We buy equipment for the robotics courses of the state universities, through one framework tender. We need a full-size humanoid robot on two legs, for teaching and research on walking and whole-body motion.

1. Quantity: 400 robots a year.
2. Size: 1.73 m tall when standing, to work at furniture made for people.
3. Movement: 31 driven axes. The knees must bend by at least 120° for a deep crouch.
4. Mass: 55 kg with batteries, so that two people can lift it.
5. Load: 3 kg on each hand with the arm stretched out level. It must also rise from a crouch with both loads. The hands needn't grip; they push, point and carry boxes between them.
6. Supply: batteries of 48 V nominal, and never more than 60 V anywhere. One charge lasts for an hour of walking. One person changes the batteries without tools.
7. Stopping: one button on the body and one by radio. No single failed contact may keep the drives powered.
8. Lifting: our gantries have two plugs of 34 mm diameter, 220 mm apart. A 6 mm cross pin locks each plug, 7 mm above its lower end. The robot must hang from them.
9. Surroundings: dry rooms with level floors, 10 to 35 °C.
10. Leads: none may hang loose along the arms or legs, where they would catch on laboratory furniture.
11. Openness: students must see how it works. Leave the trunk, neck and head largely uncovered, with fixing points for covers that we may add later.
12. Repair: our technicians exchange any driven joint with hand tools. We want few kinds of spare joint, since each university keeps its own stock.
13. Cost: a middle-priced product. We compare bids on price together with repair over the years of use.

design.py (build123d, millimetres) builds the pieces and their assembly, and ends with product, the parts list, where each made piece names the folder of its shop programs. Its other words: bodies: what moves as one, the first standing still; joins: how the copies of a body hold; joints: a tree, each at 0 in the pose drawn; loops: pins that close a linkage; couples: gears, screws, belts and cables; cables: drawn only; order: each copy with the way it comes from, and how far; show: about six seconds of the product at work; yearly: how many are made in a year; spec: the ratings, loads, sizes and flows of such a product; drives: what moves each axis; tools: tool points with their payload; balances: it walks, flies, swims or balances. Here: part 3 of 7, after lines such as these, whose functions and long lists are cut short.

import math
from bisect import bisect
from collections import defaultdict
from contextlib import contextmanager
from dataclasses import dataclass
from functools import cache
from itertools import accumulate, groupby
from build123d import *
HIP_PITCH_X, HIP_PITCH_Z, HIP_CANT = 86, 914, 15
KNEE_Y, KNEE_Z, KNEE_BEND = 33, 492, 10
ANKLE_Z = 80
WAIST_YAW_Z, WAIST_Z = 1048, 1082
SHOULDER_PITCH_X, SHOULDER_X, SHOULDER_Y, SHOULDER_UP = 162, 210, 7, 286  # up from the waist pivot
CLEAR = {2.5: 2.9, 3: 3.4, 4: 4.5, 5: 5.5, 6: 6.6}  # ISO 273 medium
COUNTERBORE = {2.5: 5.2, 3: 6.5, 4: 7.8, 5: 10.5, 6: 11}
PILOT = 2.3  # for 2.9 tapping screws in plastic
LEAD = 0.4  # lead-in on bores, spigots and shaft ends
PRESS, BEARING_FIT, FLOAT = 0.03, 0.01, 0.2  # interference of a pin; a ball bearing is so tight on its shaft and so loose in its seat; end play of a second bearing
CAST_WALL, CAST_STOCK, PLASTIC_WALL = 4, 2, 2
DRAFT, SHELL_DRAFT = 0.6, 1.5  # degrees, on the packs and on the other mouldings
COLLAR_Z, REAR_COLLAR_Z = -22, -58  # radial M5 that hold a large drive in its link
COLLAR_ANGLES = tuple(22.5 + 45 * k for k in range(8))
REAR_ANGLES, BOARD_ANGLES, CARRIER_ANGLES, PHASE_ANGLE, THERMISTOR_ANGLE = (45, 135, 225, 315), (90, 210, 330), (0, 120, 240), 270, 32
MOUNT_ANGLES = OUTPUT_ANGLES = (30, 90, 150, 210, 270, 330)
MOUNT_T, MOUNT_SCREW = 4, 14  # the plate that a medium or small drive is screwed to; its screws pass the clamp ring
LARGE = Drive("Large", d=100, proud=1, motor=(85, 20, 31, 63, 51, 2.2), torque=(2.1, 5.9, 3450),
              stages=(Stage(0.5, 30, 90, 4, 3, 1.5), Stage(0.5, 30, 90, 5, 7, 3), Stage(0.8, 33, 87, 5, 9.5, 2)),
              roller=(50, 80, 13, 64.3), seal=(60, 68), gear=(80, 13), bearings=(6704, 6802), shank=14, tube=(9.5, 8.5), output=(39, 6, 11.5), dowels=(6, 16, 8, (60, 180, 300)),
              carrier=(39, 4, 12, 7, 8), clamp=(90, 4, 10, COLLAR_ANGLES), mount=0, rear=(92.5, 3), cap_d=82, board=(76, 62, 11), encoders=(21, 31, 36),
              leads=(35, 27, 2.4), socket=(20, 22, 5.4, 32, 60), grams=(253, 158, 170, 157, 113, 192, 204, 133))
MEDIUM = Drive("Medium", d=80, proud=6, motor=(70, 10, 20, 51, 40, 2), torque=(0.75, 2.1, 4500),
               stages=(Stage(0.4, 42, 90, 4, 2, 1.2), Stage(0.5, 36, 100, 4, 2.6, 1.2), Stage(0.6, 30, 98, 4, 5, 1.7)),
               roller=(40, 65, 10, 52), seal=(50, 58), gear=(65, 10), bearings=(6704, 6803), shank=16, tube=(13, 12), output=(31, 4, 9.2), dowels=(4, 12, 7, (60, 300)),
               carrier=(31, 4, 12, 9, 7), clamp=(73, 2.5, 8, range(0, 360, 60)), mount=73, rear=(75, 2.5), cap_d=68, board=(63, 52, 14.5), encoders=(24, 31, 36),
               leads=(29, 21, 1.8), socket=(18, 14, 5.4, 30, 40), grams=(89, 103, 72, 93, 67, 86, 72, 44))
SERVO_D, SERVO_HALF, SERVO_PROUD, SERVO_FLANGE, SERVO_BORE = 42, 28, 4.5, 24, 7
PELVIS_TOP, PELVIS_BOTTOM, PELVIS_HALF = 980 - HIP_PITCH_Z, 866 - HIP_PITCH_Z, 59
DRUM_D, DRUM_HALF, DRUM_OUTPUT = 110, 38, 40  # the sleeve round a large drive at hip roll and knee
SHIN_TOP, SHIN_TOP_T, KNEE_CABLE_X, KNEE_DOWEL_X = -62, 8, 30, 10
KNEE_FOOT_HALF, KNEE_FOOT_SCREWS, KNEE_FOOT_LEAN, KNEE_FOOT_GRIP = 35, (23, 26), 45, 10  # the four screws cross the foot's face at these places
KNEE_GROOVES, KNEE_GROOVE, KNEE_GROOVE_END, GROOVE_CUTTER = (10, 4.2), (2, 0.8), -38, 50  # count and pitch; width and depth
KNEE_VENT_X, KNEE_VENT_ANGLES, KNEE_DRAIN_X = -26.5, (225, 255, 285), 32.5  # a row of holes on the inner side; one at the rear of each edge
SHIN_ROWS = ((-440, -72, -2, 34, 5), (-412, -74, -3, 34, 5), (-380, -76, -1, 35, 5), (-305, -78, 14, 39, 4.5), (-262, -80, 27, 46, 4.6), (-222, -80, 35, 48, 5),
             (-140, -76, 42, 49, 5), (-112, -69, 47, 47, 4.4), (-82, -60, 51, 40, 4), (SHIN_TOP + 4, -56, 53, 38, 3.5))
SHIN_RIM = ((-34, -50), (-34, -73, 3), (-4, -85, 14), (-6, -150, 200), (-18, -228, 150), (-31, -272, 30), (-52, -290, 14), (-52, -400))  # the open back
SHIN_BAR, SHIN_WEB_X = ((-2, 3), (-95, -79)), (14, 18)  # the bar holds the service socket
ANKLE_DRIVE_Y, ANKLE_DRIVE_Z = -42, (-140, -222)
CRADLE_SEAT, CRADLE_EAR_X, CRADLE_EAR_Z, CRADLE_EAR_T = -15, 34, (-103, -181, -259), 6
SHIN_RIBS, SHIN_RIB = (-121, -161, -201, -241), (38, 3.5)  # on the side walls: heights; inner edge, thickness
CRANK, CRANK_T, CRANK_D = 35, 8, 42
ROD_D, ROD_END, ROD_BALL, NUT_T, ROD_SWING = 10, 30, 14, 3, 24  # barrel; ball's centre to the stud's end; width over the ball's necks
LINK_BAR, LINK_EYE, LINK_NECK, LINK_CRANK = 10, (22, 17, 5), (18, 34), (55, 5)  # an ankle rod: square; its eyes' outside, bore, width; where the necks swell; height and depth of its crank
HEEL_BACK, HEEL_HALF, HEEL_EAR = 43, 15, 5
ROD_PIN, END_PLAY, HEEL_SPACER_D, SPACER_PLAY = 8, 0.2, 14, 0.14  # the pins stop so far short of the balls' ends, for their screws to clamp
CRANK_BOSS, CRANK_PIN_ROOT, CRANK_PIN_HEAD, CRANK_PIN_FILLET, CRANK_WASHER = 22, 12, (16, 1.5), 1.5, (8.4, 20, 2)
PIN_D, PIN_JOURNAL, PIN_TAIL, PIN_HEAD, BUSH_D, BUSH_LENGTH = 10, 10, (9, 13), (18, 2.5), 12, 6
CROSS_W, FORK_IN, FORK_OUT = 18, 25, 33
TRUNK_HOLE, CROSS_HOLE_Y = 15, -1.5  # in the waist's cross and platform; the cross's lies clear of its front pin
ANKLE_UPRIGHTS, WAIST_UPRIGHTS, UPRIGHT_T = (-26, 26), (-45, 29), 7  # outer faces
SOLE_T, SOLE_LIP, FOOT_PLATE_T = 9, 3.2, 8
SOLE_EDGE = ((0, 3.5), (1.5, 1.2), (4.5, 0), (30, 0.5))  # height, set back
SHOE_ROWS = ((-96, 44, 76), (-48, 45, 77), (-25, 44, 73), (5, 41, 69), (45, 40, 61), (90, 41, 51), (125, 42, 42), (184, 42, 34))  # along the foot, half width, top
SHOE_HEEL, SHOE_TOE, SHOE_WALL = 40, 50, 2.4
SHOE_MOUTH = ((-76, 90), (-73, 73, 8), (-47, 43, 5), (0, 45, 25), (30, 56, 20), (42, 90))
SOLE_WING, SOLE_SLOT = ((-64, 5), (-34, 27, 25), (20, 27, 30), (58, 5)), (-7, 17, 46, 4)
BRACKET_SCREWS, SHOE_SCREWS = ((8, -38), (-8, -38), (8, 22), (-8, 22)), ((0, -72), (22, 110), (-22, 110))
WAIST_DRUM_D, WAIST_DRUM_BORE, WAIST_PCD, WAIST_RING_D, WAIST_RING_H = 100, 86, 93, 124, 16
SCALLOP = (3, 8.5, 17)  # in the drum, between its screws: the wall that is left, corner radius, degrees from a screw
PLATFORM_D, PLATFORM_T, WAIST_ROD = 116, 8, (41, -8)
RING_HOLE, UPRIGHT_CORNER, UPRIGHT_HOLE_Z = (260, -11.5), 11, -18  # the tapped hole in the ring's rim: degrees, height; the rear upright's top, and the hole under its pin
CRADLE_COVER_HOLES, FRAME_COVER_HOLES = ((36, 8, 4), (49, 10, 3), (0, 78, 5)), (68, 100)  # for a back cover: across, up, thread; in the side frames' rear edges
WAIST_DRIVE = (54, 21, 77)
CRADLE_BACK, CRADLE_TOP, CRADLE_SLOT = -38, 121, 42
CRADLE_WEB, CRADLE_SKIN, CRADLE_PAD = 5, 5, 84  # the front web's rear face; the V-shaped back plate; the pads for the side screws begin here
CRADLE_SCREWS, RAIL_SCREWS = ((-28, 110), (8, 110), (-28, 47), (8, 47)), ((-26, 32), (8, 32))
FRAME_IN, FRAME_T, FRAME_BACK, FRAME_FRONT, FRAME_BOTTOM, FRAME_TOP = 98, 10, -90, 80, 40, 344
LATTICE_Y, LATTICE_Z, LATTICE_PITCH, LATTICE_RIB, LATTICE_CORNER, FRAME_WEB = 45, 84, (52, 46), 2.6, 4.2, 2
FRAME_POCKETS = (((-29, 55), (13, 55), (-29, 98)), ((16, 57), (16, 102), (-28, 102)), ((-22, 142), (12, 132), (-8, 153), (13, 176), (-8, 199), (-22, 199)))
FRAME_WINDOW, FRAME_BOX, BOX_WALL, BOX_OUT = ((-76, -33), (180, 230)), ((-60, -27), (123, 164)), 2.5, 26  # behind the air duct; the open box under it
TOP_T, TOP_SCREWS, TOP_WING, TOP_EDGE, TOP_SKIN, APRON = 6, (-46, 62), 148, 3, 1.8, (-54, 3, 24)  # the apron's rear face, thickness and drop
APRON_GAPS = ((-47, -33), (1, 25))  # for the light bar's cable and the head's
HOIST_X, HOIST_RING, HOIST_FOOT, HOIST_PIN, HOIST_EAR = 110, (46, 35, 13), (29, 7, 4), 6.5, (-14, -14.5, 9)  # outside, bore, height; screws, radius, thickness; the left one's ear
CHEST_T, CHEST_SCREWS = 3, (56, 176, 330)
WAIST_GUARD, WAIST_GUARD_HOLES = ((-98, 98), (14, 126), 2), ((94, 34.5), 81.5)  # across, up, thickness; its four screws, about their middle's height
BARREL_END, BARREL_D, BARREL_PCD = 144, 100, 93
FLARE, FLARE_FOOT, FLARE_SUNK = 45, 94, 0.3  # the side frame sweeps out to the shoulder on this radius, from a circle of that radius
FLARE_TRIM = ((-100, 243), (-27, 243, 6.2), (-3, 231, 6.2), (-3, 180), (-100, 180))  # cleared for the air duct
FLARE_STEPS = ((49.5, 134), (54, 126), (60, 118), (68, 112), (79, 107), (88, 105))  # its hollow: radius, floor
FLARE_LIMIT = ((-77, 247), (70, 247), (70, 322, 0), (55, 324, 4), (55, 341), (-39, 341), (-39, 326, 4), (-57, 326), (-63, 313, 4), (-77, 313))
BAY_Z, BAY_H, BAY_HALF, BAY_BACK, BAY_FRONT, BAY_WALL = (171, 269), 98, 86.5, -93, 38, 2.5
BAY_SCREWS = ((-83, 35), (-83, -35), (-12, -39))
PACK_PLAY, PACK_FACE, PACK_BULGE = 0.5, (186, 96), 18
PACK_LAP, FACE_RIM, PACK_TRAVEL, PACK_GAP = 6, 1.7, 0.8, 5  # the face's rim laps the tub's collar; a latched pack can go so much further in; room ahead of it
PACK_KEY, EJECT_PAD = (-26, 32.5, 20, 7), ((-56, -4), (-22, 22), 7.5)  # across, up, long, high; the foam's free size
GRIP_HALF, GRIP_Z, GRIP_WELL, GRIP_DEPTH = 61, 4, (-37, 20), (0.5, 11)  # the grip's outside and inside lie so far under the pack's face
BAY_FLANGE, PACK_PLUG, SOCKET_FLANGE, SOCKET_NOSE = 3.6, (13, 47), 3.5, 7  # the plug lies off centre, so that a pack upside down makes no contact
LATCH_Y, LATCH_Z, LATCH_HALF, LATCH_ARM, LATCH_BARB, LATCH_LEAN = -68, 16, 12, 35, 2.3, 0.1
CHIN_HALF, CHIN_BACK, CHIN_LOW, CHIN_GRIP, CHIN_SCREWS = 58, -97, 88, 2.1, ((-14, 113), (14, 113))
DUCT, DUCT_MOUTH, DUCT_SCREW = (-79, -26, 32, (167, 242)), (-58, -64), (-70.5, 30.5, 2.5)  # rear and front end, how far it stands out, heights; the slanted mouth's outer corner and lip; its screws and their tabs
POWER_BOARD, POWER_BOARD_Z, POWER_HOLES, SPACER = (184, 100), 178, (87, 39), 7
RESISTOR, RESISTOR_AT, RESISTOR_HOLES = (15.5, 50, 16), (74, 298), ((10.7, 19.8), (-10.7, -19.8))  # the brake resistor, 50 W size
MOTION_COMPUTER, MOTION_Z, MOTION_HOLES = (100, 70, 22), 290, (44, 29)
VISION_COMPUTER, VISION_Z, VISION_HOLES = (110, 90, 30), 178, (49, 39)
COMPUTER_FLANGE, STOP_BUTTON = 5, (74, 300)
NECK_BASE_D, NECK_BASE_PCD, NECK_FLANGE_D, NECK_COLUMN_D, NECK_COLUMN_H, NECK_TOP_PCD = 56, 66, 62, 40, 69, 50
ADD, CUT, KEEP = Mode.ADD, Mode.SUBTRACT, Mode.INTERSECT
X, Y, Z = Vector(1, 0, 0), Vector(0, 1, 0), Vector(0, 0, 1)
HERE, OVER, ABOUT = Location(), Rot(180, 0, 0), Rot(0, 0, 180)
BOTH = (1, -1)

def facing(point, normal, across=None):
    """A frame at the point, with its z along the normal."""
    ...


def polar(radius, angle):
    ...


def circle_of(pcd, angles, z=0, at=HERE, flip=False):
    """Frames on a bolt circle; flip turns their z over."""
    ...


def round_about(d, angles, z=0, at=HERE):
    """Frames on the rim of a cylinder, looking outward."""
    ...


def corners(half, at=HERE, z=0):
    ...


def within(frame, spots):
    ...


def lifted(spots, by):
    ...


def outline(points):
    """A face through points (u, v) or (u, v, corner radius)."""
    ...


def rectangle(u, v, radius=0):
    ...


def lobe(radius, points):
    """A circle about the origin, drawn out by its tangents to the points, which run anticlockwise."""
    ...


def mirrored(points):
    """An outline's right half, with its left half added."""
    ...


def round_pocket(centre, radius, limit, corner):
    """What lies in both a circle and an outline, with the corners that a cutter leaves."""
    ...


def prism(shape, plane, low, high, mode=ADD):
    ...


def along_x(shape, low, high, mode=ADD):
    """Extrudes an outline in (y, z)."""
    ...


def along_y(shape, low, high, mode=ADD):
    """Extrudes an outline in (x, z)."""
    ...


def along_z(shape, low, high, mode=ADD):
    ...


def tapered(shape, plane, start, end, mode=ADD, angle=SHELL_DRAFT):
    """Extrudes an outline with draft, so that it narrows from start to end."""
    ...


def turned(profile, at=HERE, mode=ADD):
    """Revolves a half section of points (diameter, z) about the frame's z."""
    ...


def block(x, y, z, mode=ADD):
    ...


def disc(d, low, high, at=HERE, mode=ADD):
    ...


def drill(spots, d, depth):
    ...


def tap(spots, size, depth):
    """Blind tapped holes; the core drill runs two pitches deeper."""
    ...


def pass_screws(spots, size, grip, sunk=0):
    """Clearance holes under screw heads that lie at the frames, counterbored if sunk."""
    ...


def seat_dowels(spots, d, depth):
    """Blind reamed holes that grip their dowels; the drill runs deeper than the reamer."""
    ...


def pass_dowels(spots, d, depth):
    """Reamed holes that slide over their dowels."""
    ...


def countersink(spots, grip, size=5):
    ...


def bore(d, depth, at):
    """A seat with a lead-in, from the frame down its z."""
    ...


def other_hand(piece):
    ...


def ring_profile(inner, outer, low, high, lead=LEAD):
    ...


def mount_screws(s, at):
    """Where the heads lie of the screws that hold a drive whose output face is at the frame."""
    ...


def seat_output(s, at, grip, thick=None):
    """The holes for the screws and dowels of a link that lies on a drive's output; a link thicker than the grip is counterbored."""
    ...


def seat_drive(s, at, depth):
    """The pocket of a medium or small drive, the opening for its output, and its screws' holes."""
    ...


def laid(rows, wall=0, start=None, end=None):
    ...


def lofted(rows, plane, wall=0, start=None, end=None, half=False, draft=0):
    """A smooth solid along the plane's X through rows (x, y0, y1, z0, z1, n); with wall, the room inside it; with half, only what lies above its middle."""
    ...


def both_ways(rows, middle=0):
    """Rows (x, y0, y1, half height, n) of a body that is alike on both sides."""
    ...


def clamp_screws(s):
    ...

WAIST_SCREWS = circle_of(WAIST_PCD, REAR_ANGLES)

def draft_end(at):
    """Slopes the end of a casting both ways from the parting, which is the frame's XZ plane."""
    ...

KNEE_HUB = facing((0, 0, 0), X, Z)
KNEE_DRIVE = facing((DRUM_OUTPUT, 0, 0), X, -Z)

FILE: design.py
KNEE_COLLAR = [spot for z in (COLLAR_Z, REAR_COLLAR_Z) for spot in round_about(DRUM_D, COLLAR_ANGLES[1:4], z, KNEE_DRIVE)]  # at the front
KNEE_FOOT = [Pos(i * KNEE_FOOT_SCREWS[0], j * KNEE_FOOT_SCREWS[1], SHIN_TOP) * Rot(-j * KNEE_FOOT_LEAN, 0, 0) for j in BOTH for i in BOTH]
KNEE_DOWELS = [Pos(i * KNEE_DOWEL_X, 0, SHIN_TOP) for i in BOTH]
KNEE_OUTLINE = lobe(DRUM_D / 2, [(-KNEE_FOOT_HALF, SHIN_TOP), (KNEE_FOOT_HALF, SHIN_TOP)])
GROOVE_X = [(k - (KNEE_GROOVES[0] - 1) / 2) * KNEE_GROOVES[1] - KNEE_GROOVE[0] / 2 for k in range(KNEE_GROOVES[0])]
ANKLE = Pos(0, -KNEE_Y, ANKLE_Z - KNEE_Z)
ANKLE_DRIVES = [facing((0, ANKLE_DRIVE_Y, z), -Y, Z) for z in ANKLE_DRIVE_Z]
SERVICE_SOCKET = facing((0, SHIN_BAR[0][0], sum(SHIN_BAR[1]) / 2), -Y, X)
CRADLE_SPOTS = [facing((i * CRADLE_EAR_X, CRADLE_SEAT, z), -Y, X) for z in CRADLE_EAR_Z for i in BOTH]


def groove_path():
    """The way of the cutter's centre in (y, z): up the drum's rear flank and round to the top."""
    corner, reach = Vector(-KNEE_FOOT_HALF, SHIN_TOP), (DRUM_D + GROOVE_CUTTER) / 2 - KNEE_GROOVE[1]
    angle = math.degrees(math.atan2(corner.Y, corner.X) - math.acos(DRUM_D / 2 / corner.length)) % 360
    start, flank = Vector(*polar(reach, angle)), Vector(*polar(1, angle + 90))
    with BuildLine() as path:
        Line(start + flank * ((KNEE_GROOVE_END - polar(DRUM_D / 2, angle)[1]) / flank.Y), start)
        CenterArc((0, 0), reach, angle, 90 - angle)
    return path.wire()


def make_right_knee_drum():
    with BuildSketch() as groove:
        SlotArc(groove_path(), GROOVE_CUTTER)
    with BuildPart() as drum:
        along_x(KNEE_OUTLINE, -DRUM_HALF, DRUM_HALF)
        block((-DRUM_HALF, DRUM_HALF), (-20, 20), (DRUM_D / 2 - 1, DRUM_D), CUT)  # the grooves run out in this flat
        for x in GROOVE_X:
            along_x(groove.sketch.face(), x, x + KNEE_GROOVE[0], CUT)
        bore(LARGE.d, 2 * DRUM_HALF, facing((DRUM_HALF, 0, 0), X))
        pass_screws(lifted(KNEE_FOOT, KNEE_FOOT_GRIP), 6, KNEE_FOOT_GRIP + 4, sunk=40)
        seat_dowels([spot * OVER for spot in KNEE_DOWELS], LARGE.dowels[0], LARGE.dowels[2])
        drill([Pos(i * KNEE_CABLE_X, 0, SHIN_TOP) * OVER for i in BOTH], 8, 14)
        drill(round_about(DRUM_D + 1, KNEE_VENT_ANGLES, KNEE_VENT_X - DRUM_OUTPUT, KNEE_DRIVE), 3.4, 7)
        drill([facing((i * KNEE_DRAIN_X, -DRUM_D / 2 - 0.5, 0), -Y) for i in BOTH], 6.5, 7)
        countersink(KNEE_COLLAR, 6)
    return drum.part


def make_left_knee_drum():
    return other_hand(make_right_knee_drum())


@cache
def shin_pattern():
    with BuildPart() as pattern:
        add(lofted(both_ways(SHIN_ROWS), "up", draft=1.5))
        draft_end(facing((0, 0, SHIN_ROWS[-1][0] - 0.2), Z, Y))
        draft_end(facing((0, 0, SHIN_ROWS[0][0] + 0.2), -Z, Y))
    return pattern.part


@cache
def shin_core():
    """The hollow, the open back and the ankle's fork."""
    _, y, z = ANKLE.position
    with BuildPart() as core:
        add(lofted(both_ways(SHIN_ROWS), "up", CAST_WALL))
        block((-60, 60), (-90, 70), (SHIN_TOP - SHIN_TOP_T, 0), CUT)
        for i in BOTH:
            along_y([(i * FORK_IN, z - 40), (i * 50, z - 40), (i * 50, z + 45), (i * FORK_IN, z + 18)], -90, 10, CUT)
        along_x([*SHIN_RIM, (y - 19, z - 22, 19), (y + 25, z - 22, 21), (y + 25, z + 10), (y + 45, z + 50), (y + 45, z - 40), (-95, z - 40), (-95, -50)], -60, 60)
        along_y(rectangle((-FORK_IN, FORK_IN), (z - 40, z + 56), 10), -70, 20)
        for i in BOTH:  # round bosses for the drives' cradle, and ribs between them
            for h in CRADLE_EAR_Z:
                along_y(rectangle((i * (CRADLE_EAR_X - 5.5), i * 66), (h - 5.5, h + 5.5), 5.4), CRADLE_SEAT - 1, CRADLE_SEAT + 15, CUT)
                along_z([(i * CRADLE_EAR_X, CRADLE_SEAT), (i * 60, CRADLE_SEAT), (i * 60, CRADLE_SEAT + 34), (i * CRADLE_EAR_X, CRADLE_SEAT + 15)], h - SHIN_RIB[1] / 2, h + SHIN_RIB[1] / 2, CUT)
            for h in SHIN_RIBS:
                along_z([(i * (SHIN_RIB[0] + 1), CRADLE_SEAT + 2), (i * 60, CRADLE_SEAT + 2), (i * 60, 40), (i * (SHIN_RIB[0] - 4), 40), (i * SHIN_RIB[0], 16)], h - SHIN_RIB[1] / 2, h + SHIN_RIB[1] / 2, CUT)
        block((-60, 60), SHIN_BAR[0], SHIN_BAR[1], CUT)
        for i in BOTH:  # webs from the bar to the top
            along_x([(-30, SHIN_TOP), (SHIN_BAR[0][1], SHIN_TOP), (SHIN_BAR[0][1], SHIN_BAR[1][0]), (-10, SHIN_BAR[1][0]), (-30, SHIN_TOP - SHIN_TOP_T)], i * SHIN_WEB_X[0], i * SHIN_WEB_X[1], CUT)
        prism(rectangle((-12, 12), (-4.2, 4.2), 4), Plane(SERVICE_SOCKET), -8, 2)
    return core.part


def make_shin():
    with BuildPart() as shin:
        add(shin_pattern())
        add(shin_core(), mode=CUT)
        block((-60, 60), (-70, 70), (SHIN_TOP, 0), CUT)
        drill(lifted(KNEE_FOOT, 4), 6, 19)
        pass_dowels(KNEE_DOWELS, LARGE.dowels[0], SHIN_TOP_T)
        drill([Pos(i * KNEE_CABLE_X, 0, SHIN_TOP) for i in BOTH], 8, SHIN_TOP_T)
        drill(lifted(CRADLE_SPOTS, 20), 17, 20)  # spot faces
        tap(CRADLE_SPOTS, 4, 11.2)
        for frame in (ANKLE * KNEE_HUB, ANKLE * ABOUT * KNEE_HUB):
            disc(22, FORK_OUT, 45, frame, CUT)
            bore(BUSH_D, 9, frame * Pos(0, 0, FORK_OUT))
    return shin.part


def make_service_socket():
    with BuildPart() as socket:
        along_z(rectangle((-10, 10), (-5, 5), 2), 0, 9)
        along_z(rectangle((-8, 8), (-3.5, 3.5), 2), -7, 0)
        drill([Pos(i * 3.6, 0, 9) for i in BOTH], 2, 6)
    return socket.part


def make_ankle_cradle():
    front = ANKLE_DRIVE_Y + MEDIUM.proud - MOUNT_T
    with BuildSketch() as ears:
        with Locations(*[(0, z) for z in ANKLE_DRIVE_Z]):
            Circle(MEDIUM.d / 2 + 2.5)
        with Locations((0, CRADLE_EAR_Z[1])):
            Rectangle(44, 30)
        fillet(ears.vertices().filter_by(lambda v: abs(abs(v.X) - 22) < 0.01), 4.5)
        sleeves = ears.sketch.face()
        for i in BOTH:  # a round ear for each screw
            for root, z in zip((ANKLE_DRIVE_Z[0], CRADLE_EAR_Z[1], ANKLE_DRIVE_Z[1]), CRADLE_EAR_Z):
                SlotCenterPoint((i * CRADLE_EAR_X / 2, (root + z) / 2), (i * CRADLE_EAR_X, z), 12)
        offset(amount=4.2)
        offset(amount=-4.2)
    with BuildPart() as cradle:
        along_y(sleeves, front, CRADLE_SEAT)
        along_y(ears.sketch.face(), CRADLE_SEAT - CRADLE_EAR_T, CRADLE_SEAT)
        for frame in ANKLE_DRIVES:
            seat_drive(MEDIUM, frame, 30)
            drill(lifted(within(frame, clamp_screws(MEDIUM)), 2 * MOUNT_T), COUNTERBORE[2.5], 2 * MOUNT_T)  # over the clamp ring's screws
        pass_screws(lifted(CRADLE_SPOTS, CRADLE_EAR_T), 4, CRADLE_EAR_T)
    return cradle.part


# ================================================================ crank, rod and cross of the ankles and the waist
CRANK_GRIP = 4

CRANK_BALL = Pos(CRANK, 0, CRANK_T + CRANK_WASHER[2] + ROD_BALL / 2)
HEEL_BALL = HEEL_HALF + ROD_BALL / 2
ANKLE_CRANKS = [facing((0, ANKLE_DRIVE_Y, z), -Y, way) for z, way in zip(ANKLE_DRIVE_Z, (-X, X))]  # the upper one points inward
ANKLE_BALLS = [ANKLE * Pos(i * HEEL_BALL, -HEEL_BACK, 0) for i in (-1, 1)]
WAIST_CRANK = facing(WAIST_DRIVE, Y, -X)
WAIST_BALL = Pos(HEEL_BALL, *WAIST_ROD)


def rod_length(crank, ball):
    return ((crank * CRANK_BALL).position - ball.position).length


LONG_ROD, SHORT_ROD = (rod_length(*ends) for ends in zip(ANKLE_CRANKS, ANKLE_BALLS))
WAIST_ROD_LENGTH = rod_length(WAIST_CRANK, WAIST_BALL)


def make_crank():
    with BuildSketch() as shape:
        Circle(CRANK_D / 2)
        with Locations((CRANK, 0)):
            Circle(CRANK_BOSS / 2)
        make_hull()
    with BuildPart() as crank:
        extrude(shape.sketch, CRANK_T)
        seat_output(MEDIUM, HERE, CRANK_GRIP, CRANK_T)
        drill([Pos(CRANK, 0, CRANK_T)], CRANK_PIN_ROOT, CRANK_T)
        disc(CRANK_PIN_HEAD[0] + 0.5, 0, CRANK_PIN_HEAD[1], Pos(CRANK, 0, 0), CUT)
    return crank.part


def make_crank_pin():
    """It is pressed in from behind, up to its sunk head. The screw in its tip clamps ball, washer and crank on that head, so that no thread is bent."""
    (head, seat), root, pin = CRANK_PIN_HEAD, CRANK_PIN_ROOT + PRESS, ROD_PIN - 0.03
    shoulder, top = CRANK_T - END_PLAY, CRANK_T + CRANK_WASHER[2] + ROD_BALL - END_PLAY
    with BuildPart() as stud:
        turned([(0, 0.1), (head - 2 * LEAD, 0.1), (head, 0.1 + LEAD), (head, seat), (root, seat), (root, shoulder - LEAD), (root - 2 * LEAD, shoulder), (pin, shoulder, CRANK_PIN_FILLET), (pin, top - LEAD), (pin - 2 * LEAD, top), (0, top)])
        tap([Pos(0, 0, top)], 5, 9.1)
    return stud.part


def make_crank_washer():
    inner, outer, thick = CRANK_WASHER
    with BuildPart() as washer:  # its chamfer clears the pin's fillet
        turned([(inner + 2, 0), (outer, 0), (outer, thick - 0.6), (outer - 1.2, thick), (inner, thick), (inner, 1)])
    return washer.part


def barrel_length(centres):
    return round(centres - 2 * (ROD_END - 12))


def make_rod(centres):
    """The barrel between two rod ends, about its middle."""
    half = barrel_length(centres) / 2
    with BuildPart() as rod:
        turned([(0, -half), (ROD_D - 1, -half), (ROD_D, 0.5 - half), (ROD_D, half - 0.5), (ROD_D - 1, half), (0, half)])
        tap([Pos(0, 0, half), Pos(0, 0, -half) * OVER], 6, 15)
    return rod.part


def make_ankle_rod(centres):
    """One cranked link with crossed eyes, standing on the lower ball's centre. That eye's bore runs along x, the upper one's along y."""
    (outer, inner, wide), (neck, swell), (knee, back), half = LINK_EYE, LINK_NECK, LINK_CRANK, LINK_BAR / 2
    with BuildSketch() as front:
        add(outline(mirrored([(wide / 2, -outer), (wide / 2, neck, 20), (half, swell, 20), (half, centres)])))
        with Locations((0, centres)):
            Circle(outer / 2)
        fillet(front.vertices().filter_by_position(Axis.Y, centres - outer / 2, centres - 1), 8.5)
    with BuildSketch() as side:
        flanks = [[(i * half, 0), (i * half, neck, 20), (i * half - back, knee, 60), (i * half, centres - swell, 20), (i * wide / 2, centres - neck, 20), (i * wide / 2, centres + outer)] for i in BOTH]
        add(outline(flanks[0] + flanks[1][::-1]))
        Circle(outer / 2)
        fillet(side.vertices().filter_by_position(Axis.Y, 1, outer / 2), 8.5)
    with BuildPart() as rod:
        along_y(front.sketch.face(), -outer, outer)
        along_x(side.sketch.face(), -outer, outer, KEEP)
        bore(inner - PRESS, wide, facing((wide / 2, 0, 0), X))
        bore(inner - PRESS, wide, facing((0, wide / 2, centres), Y))
    return rod.part


def pin_spots(uprights):
    """The faces that the bushes' flanges lie on: the pitch pair, then the roll pair."""
    return [facing((i * FORK_OUT, 0, 0), i * X) for i in BOTH], [facing((0, y, 0), y * Y) for y in uprights]


def make_cross(uprights, cable=False):
    shoulders = lifted(sum(pin_spots(uprights), []), 1 - PIN_JOURNAL)
    half, side, back, front = CROSS_W / 2, shoulders[0].position.X, shoulders[2].position.Y, shoulders[3].position.Y
    with BuildPart() as cross:
        along_z(mirrored([(half, back), (half, -half, 4.5), (side, -half), (side, half), (half, half, 4.5), (half, front)]), -half, half)
        drill(shoulders, PIN_TAIL[0], PIN_TAIL[1] + 0.5)
        drill(shoulders, 4.5, PIN_TAIL[1] + 2.5)  # room for the air and the boring tool's chips
        if cable:
            disc(TRUNK_HOLE, -half, half, Pos(0, CROSS_HOLE_Y, 0), CUT)
    return cross.part


def make_pin():
    """Its tail is pressed into the cross up to the shoulder, and its head runs on the bush's flange at z = 0. The thread takes a puller."""
    (head, height), journal, tail, tip = PIN_HEAD, PIN_D - 0.03, PIN_TAIL[0] + PRESS, -PIN_JOURNAL - PIN_TAIL[1]
    with BuildPart() as pin:
        turned([(0, tip), (tail - 1, tip), (tail, tip + 0.5), (tail, -PIN_JOURNAL), (journal, -PIN_JOURNAL), (journal, 0.15), (head, 0.15), (head, height - 0.6), (head - 1.2, height), (0, height)])
        tap([Pos(0, 0, height)], 4, 6)
    return pin.part


def make_heel_shaft():
    """It passes both rods' balls and both ears; the screws in its ends clamp balls, ears and spacer as one stack."""
    half, pin = HEEL_HALF + ROD_BALL - END_PLAY, ROD_PIN - 0.04
    with BuildPart() as shaft:
        turned([(0, -half), (pin - 2 * LEAD, -half), (pin, LEAD - half), (pin, half - LEAD), (pin - 2 * LEAD, half), (0, half)])
        tap([Pos(0, 0, half), Pos(0, 0, -half) * OVER], 5, 9.1)
    return shaft.part


def make_heel_spacer():
    """It fills the gap between the ears, so that the screws don't bend them."""
    with BuildPart() as spacer:
        turned(ring_profile(ROD_PIN + 0.1, HEEL_SPACER_D, HEEL_EAR - HEEL_HALF + SPACER_PLAY / 2, HEEL_HALF - HEEL_EAR - SPACER_PLAY / 2))
    return spacer.part


def fork_for_rods(y, z, towards):
    """Parts a block into two ears, which are reamed for the heel shaft."""
    gap = HEEL_HALF - HEEL_EAR
    along_y(rectangle((-gap, gap), (z - 11.5, 30), 4.2), towards, y + math.copysign(20, y), CUT)
    drill([facing((HEEL_HALF, y, z), X)], ROD_PIN, 2 * HEEL_HALF)


# ================================================================ foot; the bracket lies about the ankle, the rest on the floor below it
BRACKET_BASE = SOLE_T + FOOT_PLATE_T - ANKLE_Z
BRACKET_SPOTS = [Pos(x, y, SOLE_T) * OVER for x, y in BRACKET_SCREWS]
SHOE_SPOTS = [Pos(x, y, SOLE_T) * OVER for x, y in SHOE_SCREWS]
SHOE = tuple((y, -half, half, 2 * SOLE_T - top, top, 2.6) for y, half, top in SHOE_ROWS)
SHOE_ENDS = (SHOE_HEEL, "dome"), (SHOE_TOE, "dome")


def make_foot_bracket():
    back, front = ANKLE_UPRIGHTS
    with BuildPart() as bracket:
        along_x([(-48, BRACKET_BASE), (32, BRACKET_BASE), (32, BRACKET_BASE + 14, 5), (front, -30, 20), (front, 10), (front - UPRIGHT_T, 10), (front - UPRIGHT_T, -17, 4.5),
                 (back + UPRIGHT_T, -17, 4.5), (back + UPRIGHT_T, 10), (-HEEL_BACK - 8, 8, 7), (-HEEL_BACK - 8, -10, 8), (-42, -28, 20), (-48, BRACKET_BASE + 14, 5)], -HEEL_HALF, HEEL_HALF)
        along_x([(-29, BRACKET_BASE + 7, 4.5), (13, BRACKET_BASE + 7, 4.5), (15, -25, 4.5), (-31, -25, 4.5)], -HEEL_HALF, HEEL_HALF, CUT)
        fork_for_rods(-HEEL_BACK, 0, back)
        for spot in pin_spots(ANKLE_UPRIGHTS)[1]:
            bore(BUSH_D, UPRIGHT_T, spot)
        tap(within(Pos(0, 0, FOOT_PLATE_T - ANKLE_Z), BRACKET_SPOTS), 5, 12)
    return bracket.part


def make_foot_plate():
    with BuildPart() as plate:  # it lies on z = 0
        along_z(mirrored([(30, -86, 28), (36, -20, 60), (31, 45, 100), (35, 125, 60), (22, 168, 20)]), 0, FOOT_PLATE_T)
        for x, y in (((-14, 14), (122, 156)), ((-22, 22), (-25, 9))):
            along_z(rectangle(x, y, 8), 0, FOOT_PLATE_T, CUT)
        drill([Pos(x, y, FOOT_PLATE_T) for x, y in BRACKET_SCREWS], CLEAR[5], FOOT_PLATE_T)
        drill([Pos(x, y, FOOT_PLATE_T) for x, y in SHOE_SCREWS], CLEAR[3], FOOT_PLATE_T)
    return plate.part


def make_shoe():
    with BuildPart() as room:
        add(lofted(SHOE, "ahead", SHOE_WALL, *SHOE_ENDS, half=True))
        for spot in SHOE_SPOTS:  # bosses
            turned([(0, -FOOT_PLATE_T), (6, -FOOT_PLATE_T), (7.5, -80), (0, -80)], spot, CUT)
    with BuildPart() as shoe:
        add(lofted(SHOE, "ahead", 0, *SHOE_ENDS, half=True))
        add(room.part, mode=CUT)
        along_x(SHOE_MOUTH, -60, 60, CUT)
        drill(SHOE_SPOTS, PILOT, 18)
    return shoe.part


def footprint(margin):
    rim = [Vector(r[2], r[0]) for r in laid(SHOE, 0, *SHOE_ENDS)]
    rim += [Vector(-p.X, p.Y) for p in rim[::-1]]
    return Face(Wire([Edge.make_spline([b + (c - a).normalized().cross(Z) * margin for a, b, c in zip([rim[-1], *rim], rim, [*rim[1:], rim[0]])], periodic=True)]))


def make_sole():
    y, z, long, high = SOLE_SLOT
    with BuildPart() as sole:
        loft([Pos(0, 0, z) * footprint(SOLE_LIP - less) for z, less in SOLE_EDGE], ruled=True)
        loft([Pos(0, 0, z) * footprint(margin) for z, margin in ((SOLE_T, 0.3), (31, 0.7))], ruled=True, mode=CUT)
        along_x([(-120, SOLE_T), (SOLE_WING[0][0] + 5, SOLE_T), *SOLE_WING[1:3], (SOLE_WING[3][0] - 5, SOLE_T), (220, SOLE_T), (220, 40), (-120, 40)], -60, 60, CUT)
        along_x(rectangle((y - long / 2, y + long / 2), (z - high / 2, z + high / 2), high / 2 - 0.1), -60, 60, CUT)
        along_z(rectangle((SHOE_ROWS[1][1] - 1, SHOE_ROWS[1][1] + 1.3), (SHOE_ROWS[1][0] - 2, SHOE_ROWS[1][0] + 7), 0.8), SOLE_T - 1, 40, CUT)  # room for the shoe's gate
        drill([spot * OVER for spot in BRACKET_SPOTS + SHOE_SPOTS], 11, 3.2)  # room for the screws' heads
    return sole.part


# ================================================================ waist; drum and ring lie about the yaw drive's output, the rest about the pivot
WAIST_RING_LOW = MEDIUM.front + MOUNT_T - WAIST_RING_H
WAIST_DRUM_LOW = HIP_PITCH_Z + PELVIS_TOP - WAIST_YAW_Z
WAIST_HEADS = lifted(WAIST_SCREWS, -6.5)
PLATFORM_OUTPUT = Pos(0, 0, WAIST_YAW_Z - WAIST_Z)
WAIST_DRIVE_AT = facing(WAIST_DRIVE, Y, -Z)
CRADLE_SIDE, RAIL_SIDE = ([facing((FRAME_IN, y, z), X) for y, z in spots] for spots in (CRADLE_SCREWS, RAIL_SCREWS))
CHIN_SPOTS = [facing((x, CRADLE_BACK, z), -Y) for x, z in CHIN_SCREWS]
RECEIVER_HOLES = ((lifted(CHIN_SPOTS, 3), CLEAR[3], 3), (lifted(CHIN_SPOTS, CRADLE_BACK - CHIN_BACK), COUNTERBORE[3], 4), ([facing((0, -44, 101), Y)], 5, 8))  # for the screws, their driver, and the cable


def scallop(d, angles, low, high):
    """Thins a spacer ring's wall from inside, between its screws."""
    wall, radius, clear = SCALLOP
    with BuildSketch() as cuts:
        for a in angles:
            SlotArc(CenterArc((0, 0), d / 2 - wall - radius, a + clear, 360 / len(angles) - 2 * clear, mode=Mode.PRIVATE), 2 * radius)
    for face in cuts.sketch.faces():
        along_z(face, low, high, CUT)


def make_waist_drum():
    with BuildPart() as drum:
        turned(ring_profile(WAIST_DRUM_BORE, WAIST_DRUM_D, WAIST_DRUM_LOW, WAIST_RING_LOW + 2))
        scallop(WAIST_DRUM_D, REAR_ANGLES, WAIST_DRUM_LOW, 0)
        pass_screws(WAIST_SCREWS, 4, 80)
    return drum.part


def make_waist_ring():
    top, low = MEDIUM.front + MOUNT_T, WAIST_RING_LOW
    with BuildPart() as ring:
        turned([(MEDIUM.seal[0] + 2, top), (WAIST_RING_D - 8, top), (WAIST_RING_D - 6, top - 7), (WAIST_RING_D, top - 8), (WAIST_RING_D, low + 2), (WAIST_RING_D - 4, low),
                (WAIST_DRUM_D + 0.1, low), (WAIST_DRUM_D + 0.1, low + 2), (MEDIUM.d, low + 2), (MEDIUM.d, MEDIUM.front), (MEDIUM.seal[0] + 2, MEDIUM.front)])
        pass_screws(mount_screws(MEDIUM, HERE), 3, MOUNT_T)
        pass_screws(WAIST_HEADS, 4, 12, sunk=4.5)
        tap(round_about(WAIST_RING_D, RING_HOLE[:1], RING_HOLE[1]), 6, 8)
    return ring.part


def make_waist_platform():
    (back, front), (y, z), low = WAIST_UPRIGHTS, WAIST_ROD, PLATFORM_OUTPUT.position.Z
    floor = low + PLATFORM_T
    with BuildPart() as platform:
        disc(PLATFORM_D, low, floor)
        along_y(mirrored([(HEEL_HALF, floor), (HEEL_HALF, 11, UPRIGHT_CORNER)]), back, back + UPRIGHT_T)
        drill([facing((0, back, UPRIGHT_HOLE_Z), -Y)], 5, UPRIGHT_T)
        along_x([(front - UPRIGHT_T, floor), (y + 8, floor), (y + 8, z + 8, 7), (front, z + 8), (front, 11), (front - UPRIGHT_T, 11)], -HEEL_HALF, HEEL_HALF)
        fork_for_rods(y, z, front)
        for spot in pin_spots(WAIST_UPRIGHTS)[1]:
            bore(BUSH_D, UPRIGHT_T, spot)
        seat_output(MEDIUM, PLATFORM_OUTPUT, 4, PLATFORM_T)
        disc(TRUNK_HOLE, low, floor, mode=CUT)
        drill([Pos(i * 39, j * 17, floor) for i in BOTH for j in BOTH], 20, PLATFORM_T)
    return platform.part


def make_waist_cradle():
    """A web that holds the two waist drives, between two side walls and a post. Its V-shaped back plate and its ears reach down to the cross."""
    front, skin, pad = WAIST_DRIVE[1] + MEDIUM.front + MOUNT_T, CRADLE_BACK + CRADLE_SKIN, CRADLE_PAD
    with BuildPart() as cradle:
        along_y(mirrored([(FORK_IN, CRADLE_SLOT, 8.5), (FORK_IN, -12), (40, -12, 8), (82, 10, 15), (FRAME_IN, 26), (FRAME_IN, CRADLE_TOP)]), CRADLE_BACK, front)
        along_x([(CRADLE_BACK, -3), (-16, -12), (CRADLE_BACK, -12)], -FRAME_IN, FRAME_IN, CUT)
        along_y([(0, 86, 4.5), (15, CRADLE_TOP - 17, 4.5), (-15, CRADLE_TOP - 17, 4.5)], CRADLE_BACK, front, CUT)
        for i in BOTH:
            side = lambda points: [(i * x, *rest) for x, *rest in points]
            seat_drive(MEDIUM, facing((i * WAIST_DRIVE[0], *WAIST_DRIVE[1:]), Y, -Z), 60)
            along_y(side([(20, CRADLE_TOP), (20, 85), (pad, 85), (pad, CRADLE_TOP)]), CRADLE_BACK, CRADLE_WEB, CUT)
            along_y(side([(3, 46, 6.2), (45, 46), (45, 68), (3, 68, 6.2)]), CRADLE_BACK, CRADLE_WEB, CUT)
            along_y(side([(38, 24, 6.2), (68, 24, 6.2), (74, 50), (32, 50)]), CRADLE_BACK, CRADLE_BACK + 2, CUT)  # the leads lie in this recess
            along_y(side([(FORK_OUT - 3, 38, 6.2), (FORK_OUT - 3, 15, 6.2), (pad - 8, 15, 6.2), (pad - 2, 24, 6.2), (pad - 2, 40, 6.2), (66, 34, 20), (42, 34, 20)]), skin, front, CUT)
            along_x([(skin + 4, -20), (front, -20), (front, 11), (skin + 4, 11, 8.5)], i * FORK_OUT, i * FRAME_IN, CUT)
            along_x(rectangle((CRADLE_BACK + 7, CRADLE_WEB), (55, 102), 8.5), i * (pad - 2), i * FRAME_IN, CUT)
            bore(BUSH_D, 8, facing((i * FORK_OUT, 0, 0), i * X))
            tap([facing((i * FRAME_IN, y, z), i * X) for y, z in CRADLE_SCREWS + RAIL_SCREWS], 5, 11.3)
        tap(CHIN_SPOTS, 3, 8)
        for x, z, size in CRADLE_COVER_HOLES:
            tap([facing((across, CRADLE_BACK, z), -Y) for across in {x, -x}], size, 1.5 * size)
    return cradle.part


def make_waist_rail():
    with BuildPart() as rail:  # about its own middle plane
        along_x([(CRADLE_BACK, FRAME_BOTTOM), (CRADLE_BACK, 26, 4), (-26, 13, 6), (68, 13, 10), (FRAME_FRONT - 2, 26, 4), (FRAME_FRONT - 2, FRAME_BOTTOM)], -FRAME_T / 2, FRAME_T / 2)
        for y in ((-18, 1), (16, 41), (45, 70)):
            for i in BOTH:
                along_x(rectangle(y, (18, 35), 4.5), i * 1.5, i * FRAME_T / 2, CUT)
        pass_screws([facing((FRAME_T / 2, y, z), X) for y, z in RAIL_SCREWS], 5, FRAME_T)
    return rail.part


# ================================================================ torso, about the waist pivot
FRAME_MID, FRAME_OUT = FRAME_IN + FRAME_T / 2, FRAME_IN + FRAME_T
SHOULDER_DRIVE = facing((SHOULDER_PITCH_X, SHOULDER_Y, SHOULDER_UP), X, Y)
BARREL_SCREWS = circle_of(BARREL_PCD, MOUNT_ANGLES, BARREL_END + 4 - SHOULDER_PITCH_X)
BAY_SPOTS = [facing((FRAME_OUT, y, z), X) for y, z in BAY_SCREWS]
TOP_SPOTS = [Pos(i * FRAME_MID, y, FRAME_TOP + TOP_T) for y in TOP_SCREWS for i in BOTH]
HOIST = Pos(HOIST_X, SHOULDER_Y, FRAME_TOP + TOP_T)
HOIST_SPOTS = [Pos(i * HOIST_FOOT[0], 0, HOIST_FOOT[2]) for i in BOTH]
FLARE_AXIS = facing((0, SHOULDER_Y, SHOULDER_UP), X, Y)
FLARE_TOP = FRAME_OUT + FLARE - FLARE_SUNK  # where the centre of its curve lies
DUCT_AT = Pos(FRAME_OUT, 0, sum(DUCT[3]) / 2)
DUCT_SPOTS = [facing((DUCT_SCREW[2], DUCT_SCREW[0], i * DUCT_SCREW[1]), X) for i in BOTH]
CHEST = facing((0, FRAME_FRONT, 0), Y, -X)  # the plate's inner face; its y is up
CHEST_SPOTS = [Pos(i * FRAME_MID, z, CHEST_T) for z in CHEST_SCREWS for i in BOTH]
WAIST_GUARD_SPOTS = corners(WAIST_GUARD_HOLES[0], Pos(0, WAIST_GUARD_HOLES[1], CHEST_T + WAIST_GUARD[2]))
NECK_SPOTS = circle_of(NECK_BASE_PCD, REAR_ANGLES, 4)


def flare_radius(x):
    return FLARE_FOOT - math.sqrt(FLARE ** 2 - (FLARE_TOP - x) ** 2)


def lattice():
    """The cells between the diagonal ribs: those with a floor, and those that go through."""
    (wide, high), r = LATTICE_PITCH, LATTICE_CORNER
    u, v = (size / 2 - LATTICE_RIB / 2 * math.hypot(wide, high) / other for size, other in ((wide, high), (high, wide)))
    diamond = lambda y, z: [(y - u, z, r), (y, z - v, r), (y + u, z, r), (y, z + v, r)]
    half = lambda y, z, way: [(y - way * u, z, r), (y, z - v, r), (y, z + v, r)]
    rows = [LATTICE_Z + k * high for k in range(4)]
    floored = [diamond(LATTICE_Y, z) for z in rows] + [diamond(LATTICE_Y - wide / 2, z + high / 2) for z in rows[1:3]] + [half(LATTICE_Y - wide / 2, rows[0] + high / 2, -1), half(LATTICE_Y + wide / 2 - 1, rows[0] + high / 2, 1)]  # the last keeps fingers off the waist's cranks
    return floored, [half(LATTICE_Y + wide / 2 - 1, z + high / 2, 1) for z in rows[1:3]]


def make_right_side_frame():
    """A ribbed wall that sweeps out into the shoulder, where it carries the pitch drive's cup."""
    (back, front), (low, top), wall, web = *FRAME_BOX, BOX_WALL, FRAME_IN + FRAME_WEB
    floored, through = lattice()
    with BuildSketch(Plane.XZ) as section:
        with BuildLine():
            Polyline((flare_radius(BARREL_END), BARREL_END), (0, BARREL_END), (0, FRAME_IN), (FRAME_TOP, FRAME_IN), (FRAME_TOP, FRAME_OUT), (flare_radius(FRAME_OUT), FRAME_OUT))
            ThreePointArc(*((flare_radius(x), x) for x in (FRAME_OUT, (FRAME_OUT + BARREL_END) / 2, BARREL_END)))
        make_face()
    with BuildPart() as frame:
        revolve(FLARE_AXIS * Rot(0, 0, 180) * section.sketch.face(), Axis(FLARE_AXIS))
        along_x([(CRADLE_BACK, FRAME_BOTTOM), (FRAME_FRONT, FRAME_BOTTOM), (FRAME_FRONT, FRAME_TOP, 6), (APRON[0], FRAME_TOP, 3), (-66, 318, 10), (FRAME_BACK, 318, 10),
                 (FRAME_BACK, CRADLE_TOP + 1, 6), (CRADLE_BACK, CRADLE_TOP + 1, 8.5)], FRAME_IN, BARREL_END, KEEP)
        along_x(FLARE_TRIM, FRAME_OUT, BARREL_END, CUT)
        along_x(rectangle((back, front), (low, top), 1), FRAME_OUT, FRAME_OUT + BOX_OUT)
        along_x(rectangle((back - 16, front - wall), (low + wall, top - wall), 4.2), web, BARREL_END, CUT)
        for cell in floored + [[(y, z, LATTICE_CORNER) for y, z in pocket] for pocket in FRAME_POCKETS]:
            along_x(cell, web, BARREL_END, CUT)
        for cell in (*through, rectangle(*FRAME_WINDOW, 4.2)):
            along_x(cell, FRAME_IN, BARREL_END, CUT)
        disc(2 * FLARE_STEPS[0][0], FRAME_IN, FLARE_STEPS[0][1], FLARE_AXIS, CUT)
        for radius, floor in FLARE_STEPS[1:]:
            along_x(round_pocket((SHOULDER_Y, SHOULDER_UP), radius, FLARE_LIMIT, 6.2), FRAME_IN, floor, CUT)
        disc(MEDIUM.d + 2, FRAME_IN, BARREL_END, FLARE_AXIS, CUT)
        drill(circle_of(BARREL_PCD, MOUNT_ANGLES, BARREL_END, FLARE_AXIS), 4, BARREL_END - FLARE_STEPS[0][1])
        along_x(rectangle((LATCH_Y - 5, LATCH_Y + 14), (BAY_Z[1] + LATCH_Z - 12, BAY_Z[1] + LATCH_Z + 12), 4.2), FRAME_IN, BARREL_END, CUT)  # for a finger to the upper latch; the duct's window serves the lower one
        pass_screws(lifted(CRADLE_SIDE, FRAME_T), 5, FRAME_T)
        pass_screws([Pos(0, 0, bay) * spot for spot in BAY_SPOTS for bay in BAY_Z], 3, FRAME_T)
        drill(within(DUCT_AT, lifted(DUCT_SPOTS, -DUCT_SCREW[2])), 3, FRAME_T)
        tap([Pos(FRAME_MID, y, FRAME_TOP) for y in TOP_SCREWS], 5, 12)
        tap([facing((FRAME_MID, FRAME_FRONT, z), Y) for z in CHEST_SCREWS], 4, 8)
        tap([facing((FRAME_MID, CRADLE_BACK, z), -Y) for z in FRAME_COVER_HOLES], 3, 5)
    return frame.part


def make_left_side_frame():
    return other_hand(make_right_side_frame())


def duct_body(less=0):
    """The scoop, or the room so far inside it."""
    back, front, out, (low, top) = DUCT
    with BuildPart() as body:
        tapered(rectangle((back, front - less), (less - (top - low) / 2, (top - low) / 2 - less), 3.5 - less), Plane.YZ, 0, out)
        along_z([(0, back + 1.2 * less), (out - less, DUCT_MOUTH[0] + 0.5 * less, 2.5 - less), (out - less, front - 14 - 0.4 * less, 14 - less), (out - 16 - less, front + 2 - 0.4 * less), (0, front + 2)], -top, top, KEEP)
    return body.part


def duct_room():
    with BuildPart() as room:
        add(duct_body(PLASTIC_WALL))
        along_z([(0, DUCT_MOUTH[1] - 0.8), (DUCT[2], DUCT_MOUTH[1] - 0.2), (DUCT[2], 0), (0, 0)], -50, 50, KEEP)
    return room.part


def make_air_duct():
    """A scoop over the side frame's window, with a slanted mouth to the rear; about the frame's outer face and its own middle height."""
    (back, _, out, (low, top)), (_, screw, tab) = DUCT, DUCT_SCREW
    with BuildPart() as duct:
        add(duct_body())
        add(duct_room(), mode=CUT)
        tapered(rectangle((back - 5, DUCT_MOUTH[1]), (2.6 - (top - low) / 2, (top - low) / 2 - 2.6), 0.8), Plane.YZ, out, tab, CUT, DRAFT)
        block((0, tab), (back, DUCT_MOUTH[1]), (4.5 - screw, screw - 4.5), CUT)
        pass_screws(DUCT_SPOTS, 3, tab)
    return duct.part


TOP_OUTLINE = mirrored([(FRAME_OUT, APRON[0], 5), (FRAME_OUT + 2, -30, 14), (TOP_WING, SHOULDER_Y - 10, 12), (TOP_WING, SHOULDER_Y + 10, 12), (FRAME_OUT + 2, 44, 14), (FRAME_OUT, 74, 8)])


def make_top_plate():
    """It closes the torso from shoulder to shoulder, with ribs underneath and an apron down to the upper bay. It lies on z = 0."""
    back, thick, drop = APRON
    edges = (0.5 - FRAME_IN, *sum(APRON_GAPS, ()), FRAME_IN - 0.5)
    with BuildPart() as plate:
        along_z(TOP_OUTLINE, 0, TOP_T)
        fillet(plate.faces().sort_by(Axis.Z)[-1].edges(), TOP_EDGE)
        for x in zip(edges[::2], edges[1::2]):
            block(x, (back, back + thick), (-drop, 0))
        disc(SERVO_D + 4, 0, TOP_T, mode=CUT)
        for i in BOTH:
            for x, y in (((33, 95), (-47, -3)), ((33, 73), (0, 14)), ((33, 95), (17, 70)), ((1.5, 30), (32, 70))):
                along_z(rectangle((i * x[0], i * x[1]), y, 6.2), 0, TOP_T - TOP_SKIN, CUT)
            drill([Pos(i * (HOIST_X + j * HOIST_FOOT[0]), SHOULDER_Y, TOP_T) for j in BOTH], 5, TOP_T)
        pass_screws(lifted(TOP_SPOTS, -FRAME_TOP), 5, TOP_T)
        drill(lifted(NECK_SPOTS, TOP_T - 4), 3, TOP_T)
    return plate.part


def make_hoist_ring(ear=False):
    """A low socket for the hoist's plug, which a cross pin locks. The left one has an ear for the pin's lanyard."""
    (outer, inner, high), (reach, radius, thick), (x, y, rise) = HOIST_RING, HOIST_FOOT, HOIST_EAR
    with BuildSketch() as foot:
        Circle(outer / 2 + 2)
        with Locations((reach, 0), (-reach, 0)):
            Circle(radius)
        make_hull()
    with BuildPart() as ring:
        extrude(foot.sketch, thick)
        disc(outer, thick, high)
        disc(inner, 1.5, high, mode=CUT)
        if ear:
            disc((outer - inner) / 2 - 0.5, high, high + rise, Pos(x, y, 0))
            drill([facing((x, y - 3, high + rise - 3), -Y)], 1.8, 6)
        drill([facing((0, i * (outer / 2 + 0.5), (high + thick) / 2), i * Y) for i in BOTH], HOIST_PIN, outer / 4)
        pass_screws(HOIST_SPOTS, 5, thick)
    return ring.part


def make_right_hoist_ring():
    return make_hoist_ring()


def make_left_hoist_ring():
    return other_hand(make_hoist_ring(ear=True))


def make_chest_plate():
    with BuildPart() as plate:
        along_z(rectangle((-FRAME_OUT, FRAME_OUT), (FRAME_BOTTOM, FRAME_TOP - 6), 8), 0, CHEST_T)
        for x, z in (((-90, -6), (54, 122)), ((6, 90), (54, 122)), ((-40, 40), (146, 210)), ((-90, 90), (228, 250)), ((-36, 36), (268, 312))):
            along_z(rectangle(x, z, 8), 0, CHEST_T, CUT)
        pass_screws(CHEST_SPOTS, 4, CHEST_T)
        drill(lifted(WAIST_GUARD_SPOTS, -WAIST_GUARD[2]), 3, CHEST_T)
        for holes, z in ((POWER_HOLES, POWER_BOARD_Z), (MOTION_HOLES, MOTION_Z), (VISION_HOLES, VISION_Z)):
            drill(corners(holes, Pos(0, z, CHEST_T)), 3, CHEST_T)
        drill([Pos(RESISTOR_AT[0] - x, RESISTOR_AT[1] + y, CHEST_T) for x, y in RESISTOR_HOLES], 3, CHEST_T)
        drill([Pos(-STOP_BUTTON[0], STOP_BUTTON[1], CHEST_T)], 16.2, CHEST_T)
    return plate.part


def make_waist_guard():
    """A clear sheet on the chest plate's face, which keeps hands off the waist's cranks and rods."""
    across, up, thick = WAIST_GUARD
    with BuildPart() as guard:
        along_z(rectangle(across, up, 8), CHEST_T, CHEST_T + thick)
        pass_screws(WAIST_GUARD_SPOTS, 3, thick)
    return guard.part


def make_shoulder_cup():
    """About the pitch drive's output."""
    top, low, seat = MEDIUM.front + MOUNT_T, BARREL_END - SHOULDER_PITCH_X, MEDIUM.d
    with BuildPart() as cup:
        turned([(MEDIUM.seal[0] + 2, top), (83, top), (85, top - 1), (85, low + 4), (BARREL_D, low + 4), (BARREL_D, low), (seat + 2 * LEAD, low), (seat, low + LEAD), (seat, MEDIUM.front), (MEDIUM.seal[0] + 2, MEDIUM.front)])
        pass_screws(mount_screws(MEDIUM, HERE), 3, MOUNT_T)
        pass_screws(BARREL_SCREWS, 4, 4)
    return cup.part


# Bay and pack lie about the bay's axis.
BAY_ROOM = BAY_H / 2 - BAY_WALL
TUB_X, TUB_Z, TUB_END = BAY_HALF - PACK_PLAY, BAY_ROOM - PACK_PLAY, BAY_FRONT - BAY_WALL - PACK_GAP
FACE_Y = BAY_BACK - PACK_BULGE
WELL_FLOOR, LEDGE_Y = BAY_BACK + 8, FACE_Y + GRIP_DEPTH[1]  # the floor's inside; where the grip sits
GRIP_SPOTS = [facing((i * (GRIP_HALF - 6), LEDGE_Y + PLASTIC_WALL, GRIP_Z), Y) for i in BOTH]
CHARGE_LAMP = facing((-2, FACE_Y, 32.5), -Y)
KEY_AT = facing((PACK_KEY[0], FACE_Y, PACK_KEY[1]), -Y, X)

SOCKET_SPOTS = [facing((x, BAY_FRONT, 0), Y) for x in (PACK_PLUG[0] - 5, PACK_PLUG[1] + 5)]
CELLS_Y = (-81.5, 16.5)


def narrowing(y):
    """How far the draft has brought in the walls of bay and tub at y."""
    return (y - BAY_BACK) * math.tan(math.radians(DRAFT))


def drafted(x, z, radius, back, front, mode=ADD):
    """A rounded box that narrows from the back to the front."""
    extrude(Plane((0, back, 0), X, Y) * rectangle(x, (-z[1], -z[0]), radius), front - back, dir=Y, taper=DRAFT, mode=mode)


def pack_room(half_x, half_z, radius, front, edge):
    with BuildPart() as room:
        drafted((-half_x, half_x), (-half_z, half_z), radius, BAY_BACK, front)
        fillet(room.faces().sort_by(Axis.Y)[-1].edges(), edge)
    return room.part


def bay_room():
    return pack_room(BAY_HALF, BAY_ROOM, 5.5, BAY_FRONT - BAY_WALL, 1.2)


def tub_room():
    return pack_room(TUB_X - PLASTIC_WALL, TUB_Z - PLASTIC_WALL, 3, TUB_END - PLASTIC_WALL, 1)


def make_battery_bay():
    outer, bosses = BAY_HALF + BAY_WALL, [facing((i * FRAME_IN, y, z), i * X) for y, z in BAY_SCREWS for i in BOTH]
    with BuildPart() as bay:
        add(pack_room(outer, BAY_H / 2, 8, BAY_FRONT, 3.7))
        along_y(rectangle((0.5 - FRAME_IN, FRAME_IN - 0.5), (-BAY_H / 2, BAY_H / 2), 12), BAY_BACK, BAY_BACK + BAY_FLANGE - 0.3)
        along_z(mirrored([(FRAME_IN - 0.5, BAY_BACK), (FRAME_IN - 0.5, BAY_BACK + BAY_FLANGE - 0.3), (BAY_HALF, BAY_BACK + BAY_FLANGE)]), 12 - BAY_H / 2, BAY_H / 2 - 12)
        for boss in bosses:
            turned([(0, 0), (6.5, 0), (7, -12), (0, -12)], boss)
        add(bay_room(), mode=CUT)
        block((-100, 100), (BAY_BACK, BAY_BACK + PACK_TRAVEL), (-60, 60), CUT)
        drill(bosses, PILOT, 14)
        block((-outer, outer), (LATCH_Y, LATCH_Y + 16), (LATCH_Z - LATCH_HALF - 1.5, LATCH_Z + LATCH_HALF + 1.5), CUT)  # windows for the latches
        block((PACK_PLUG[0] - 0.1, PACK_PLUG[1] + 0.1), (BAY_FRONT - BAY_WALL, BAY_FRONT), (-7.1, 7.1), CUT)
        pass_screws(SOCKET_SPOTS, 3, BAY_WALL)
    return bay.part


def collar(less, back, front, mode=ADD):
    """The tub's collar, or what lies so much inside it. It has the outline of the face's rim."""
    (wide, high), less = PACK_FACE, less + FACE_RIM + 0.3 + narrowing(back)
    drafted((less - wide / 2, wide / 2 - less), (less - high / 2, high / 2 - less), 11 - less, back, front, mode)


def collar_room():
    with BuildPart() as room:
        collar(PLASTIC_WALL, BAY_BACK - PACK_LAP, BAY_BACK - PLASTIC_WALL)
        drafted((PLASTIC_WALL - TUB_X, TUB_X - PLASTIC_WALL), (PLASTIC_WALL - TUB_Z, TUB_Z - PLASTIC_WALL), 3, BAY_BACK - PACK_LAP, BAY_BACK + 1)
    return room.part
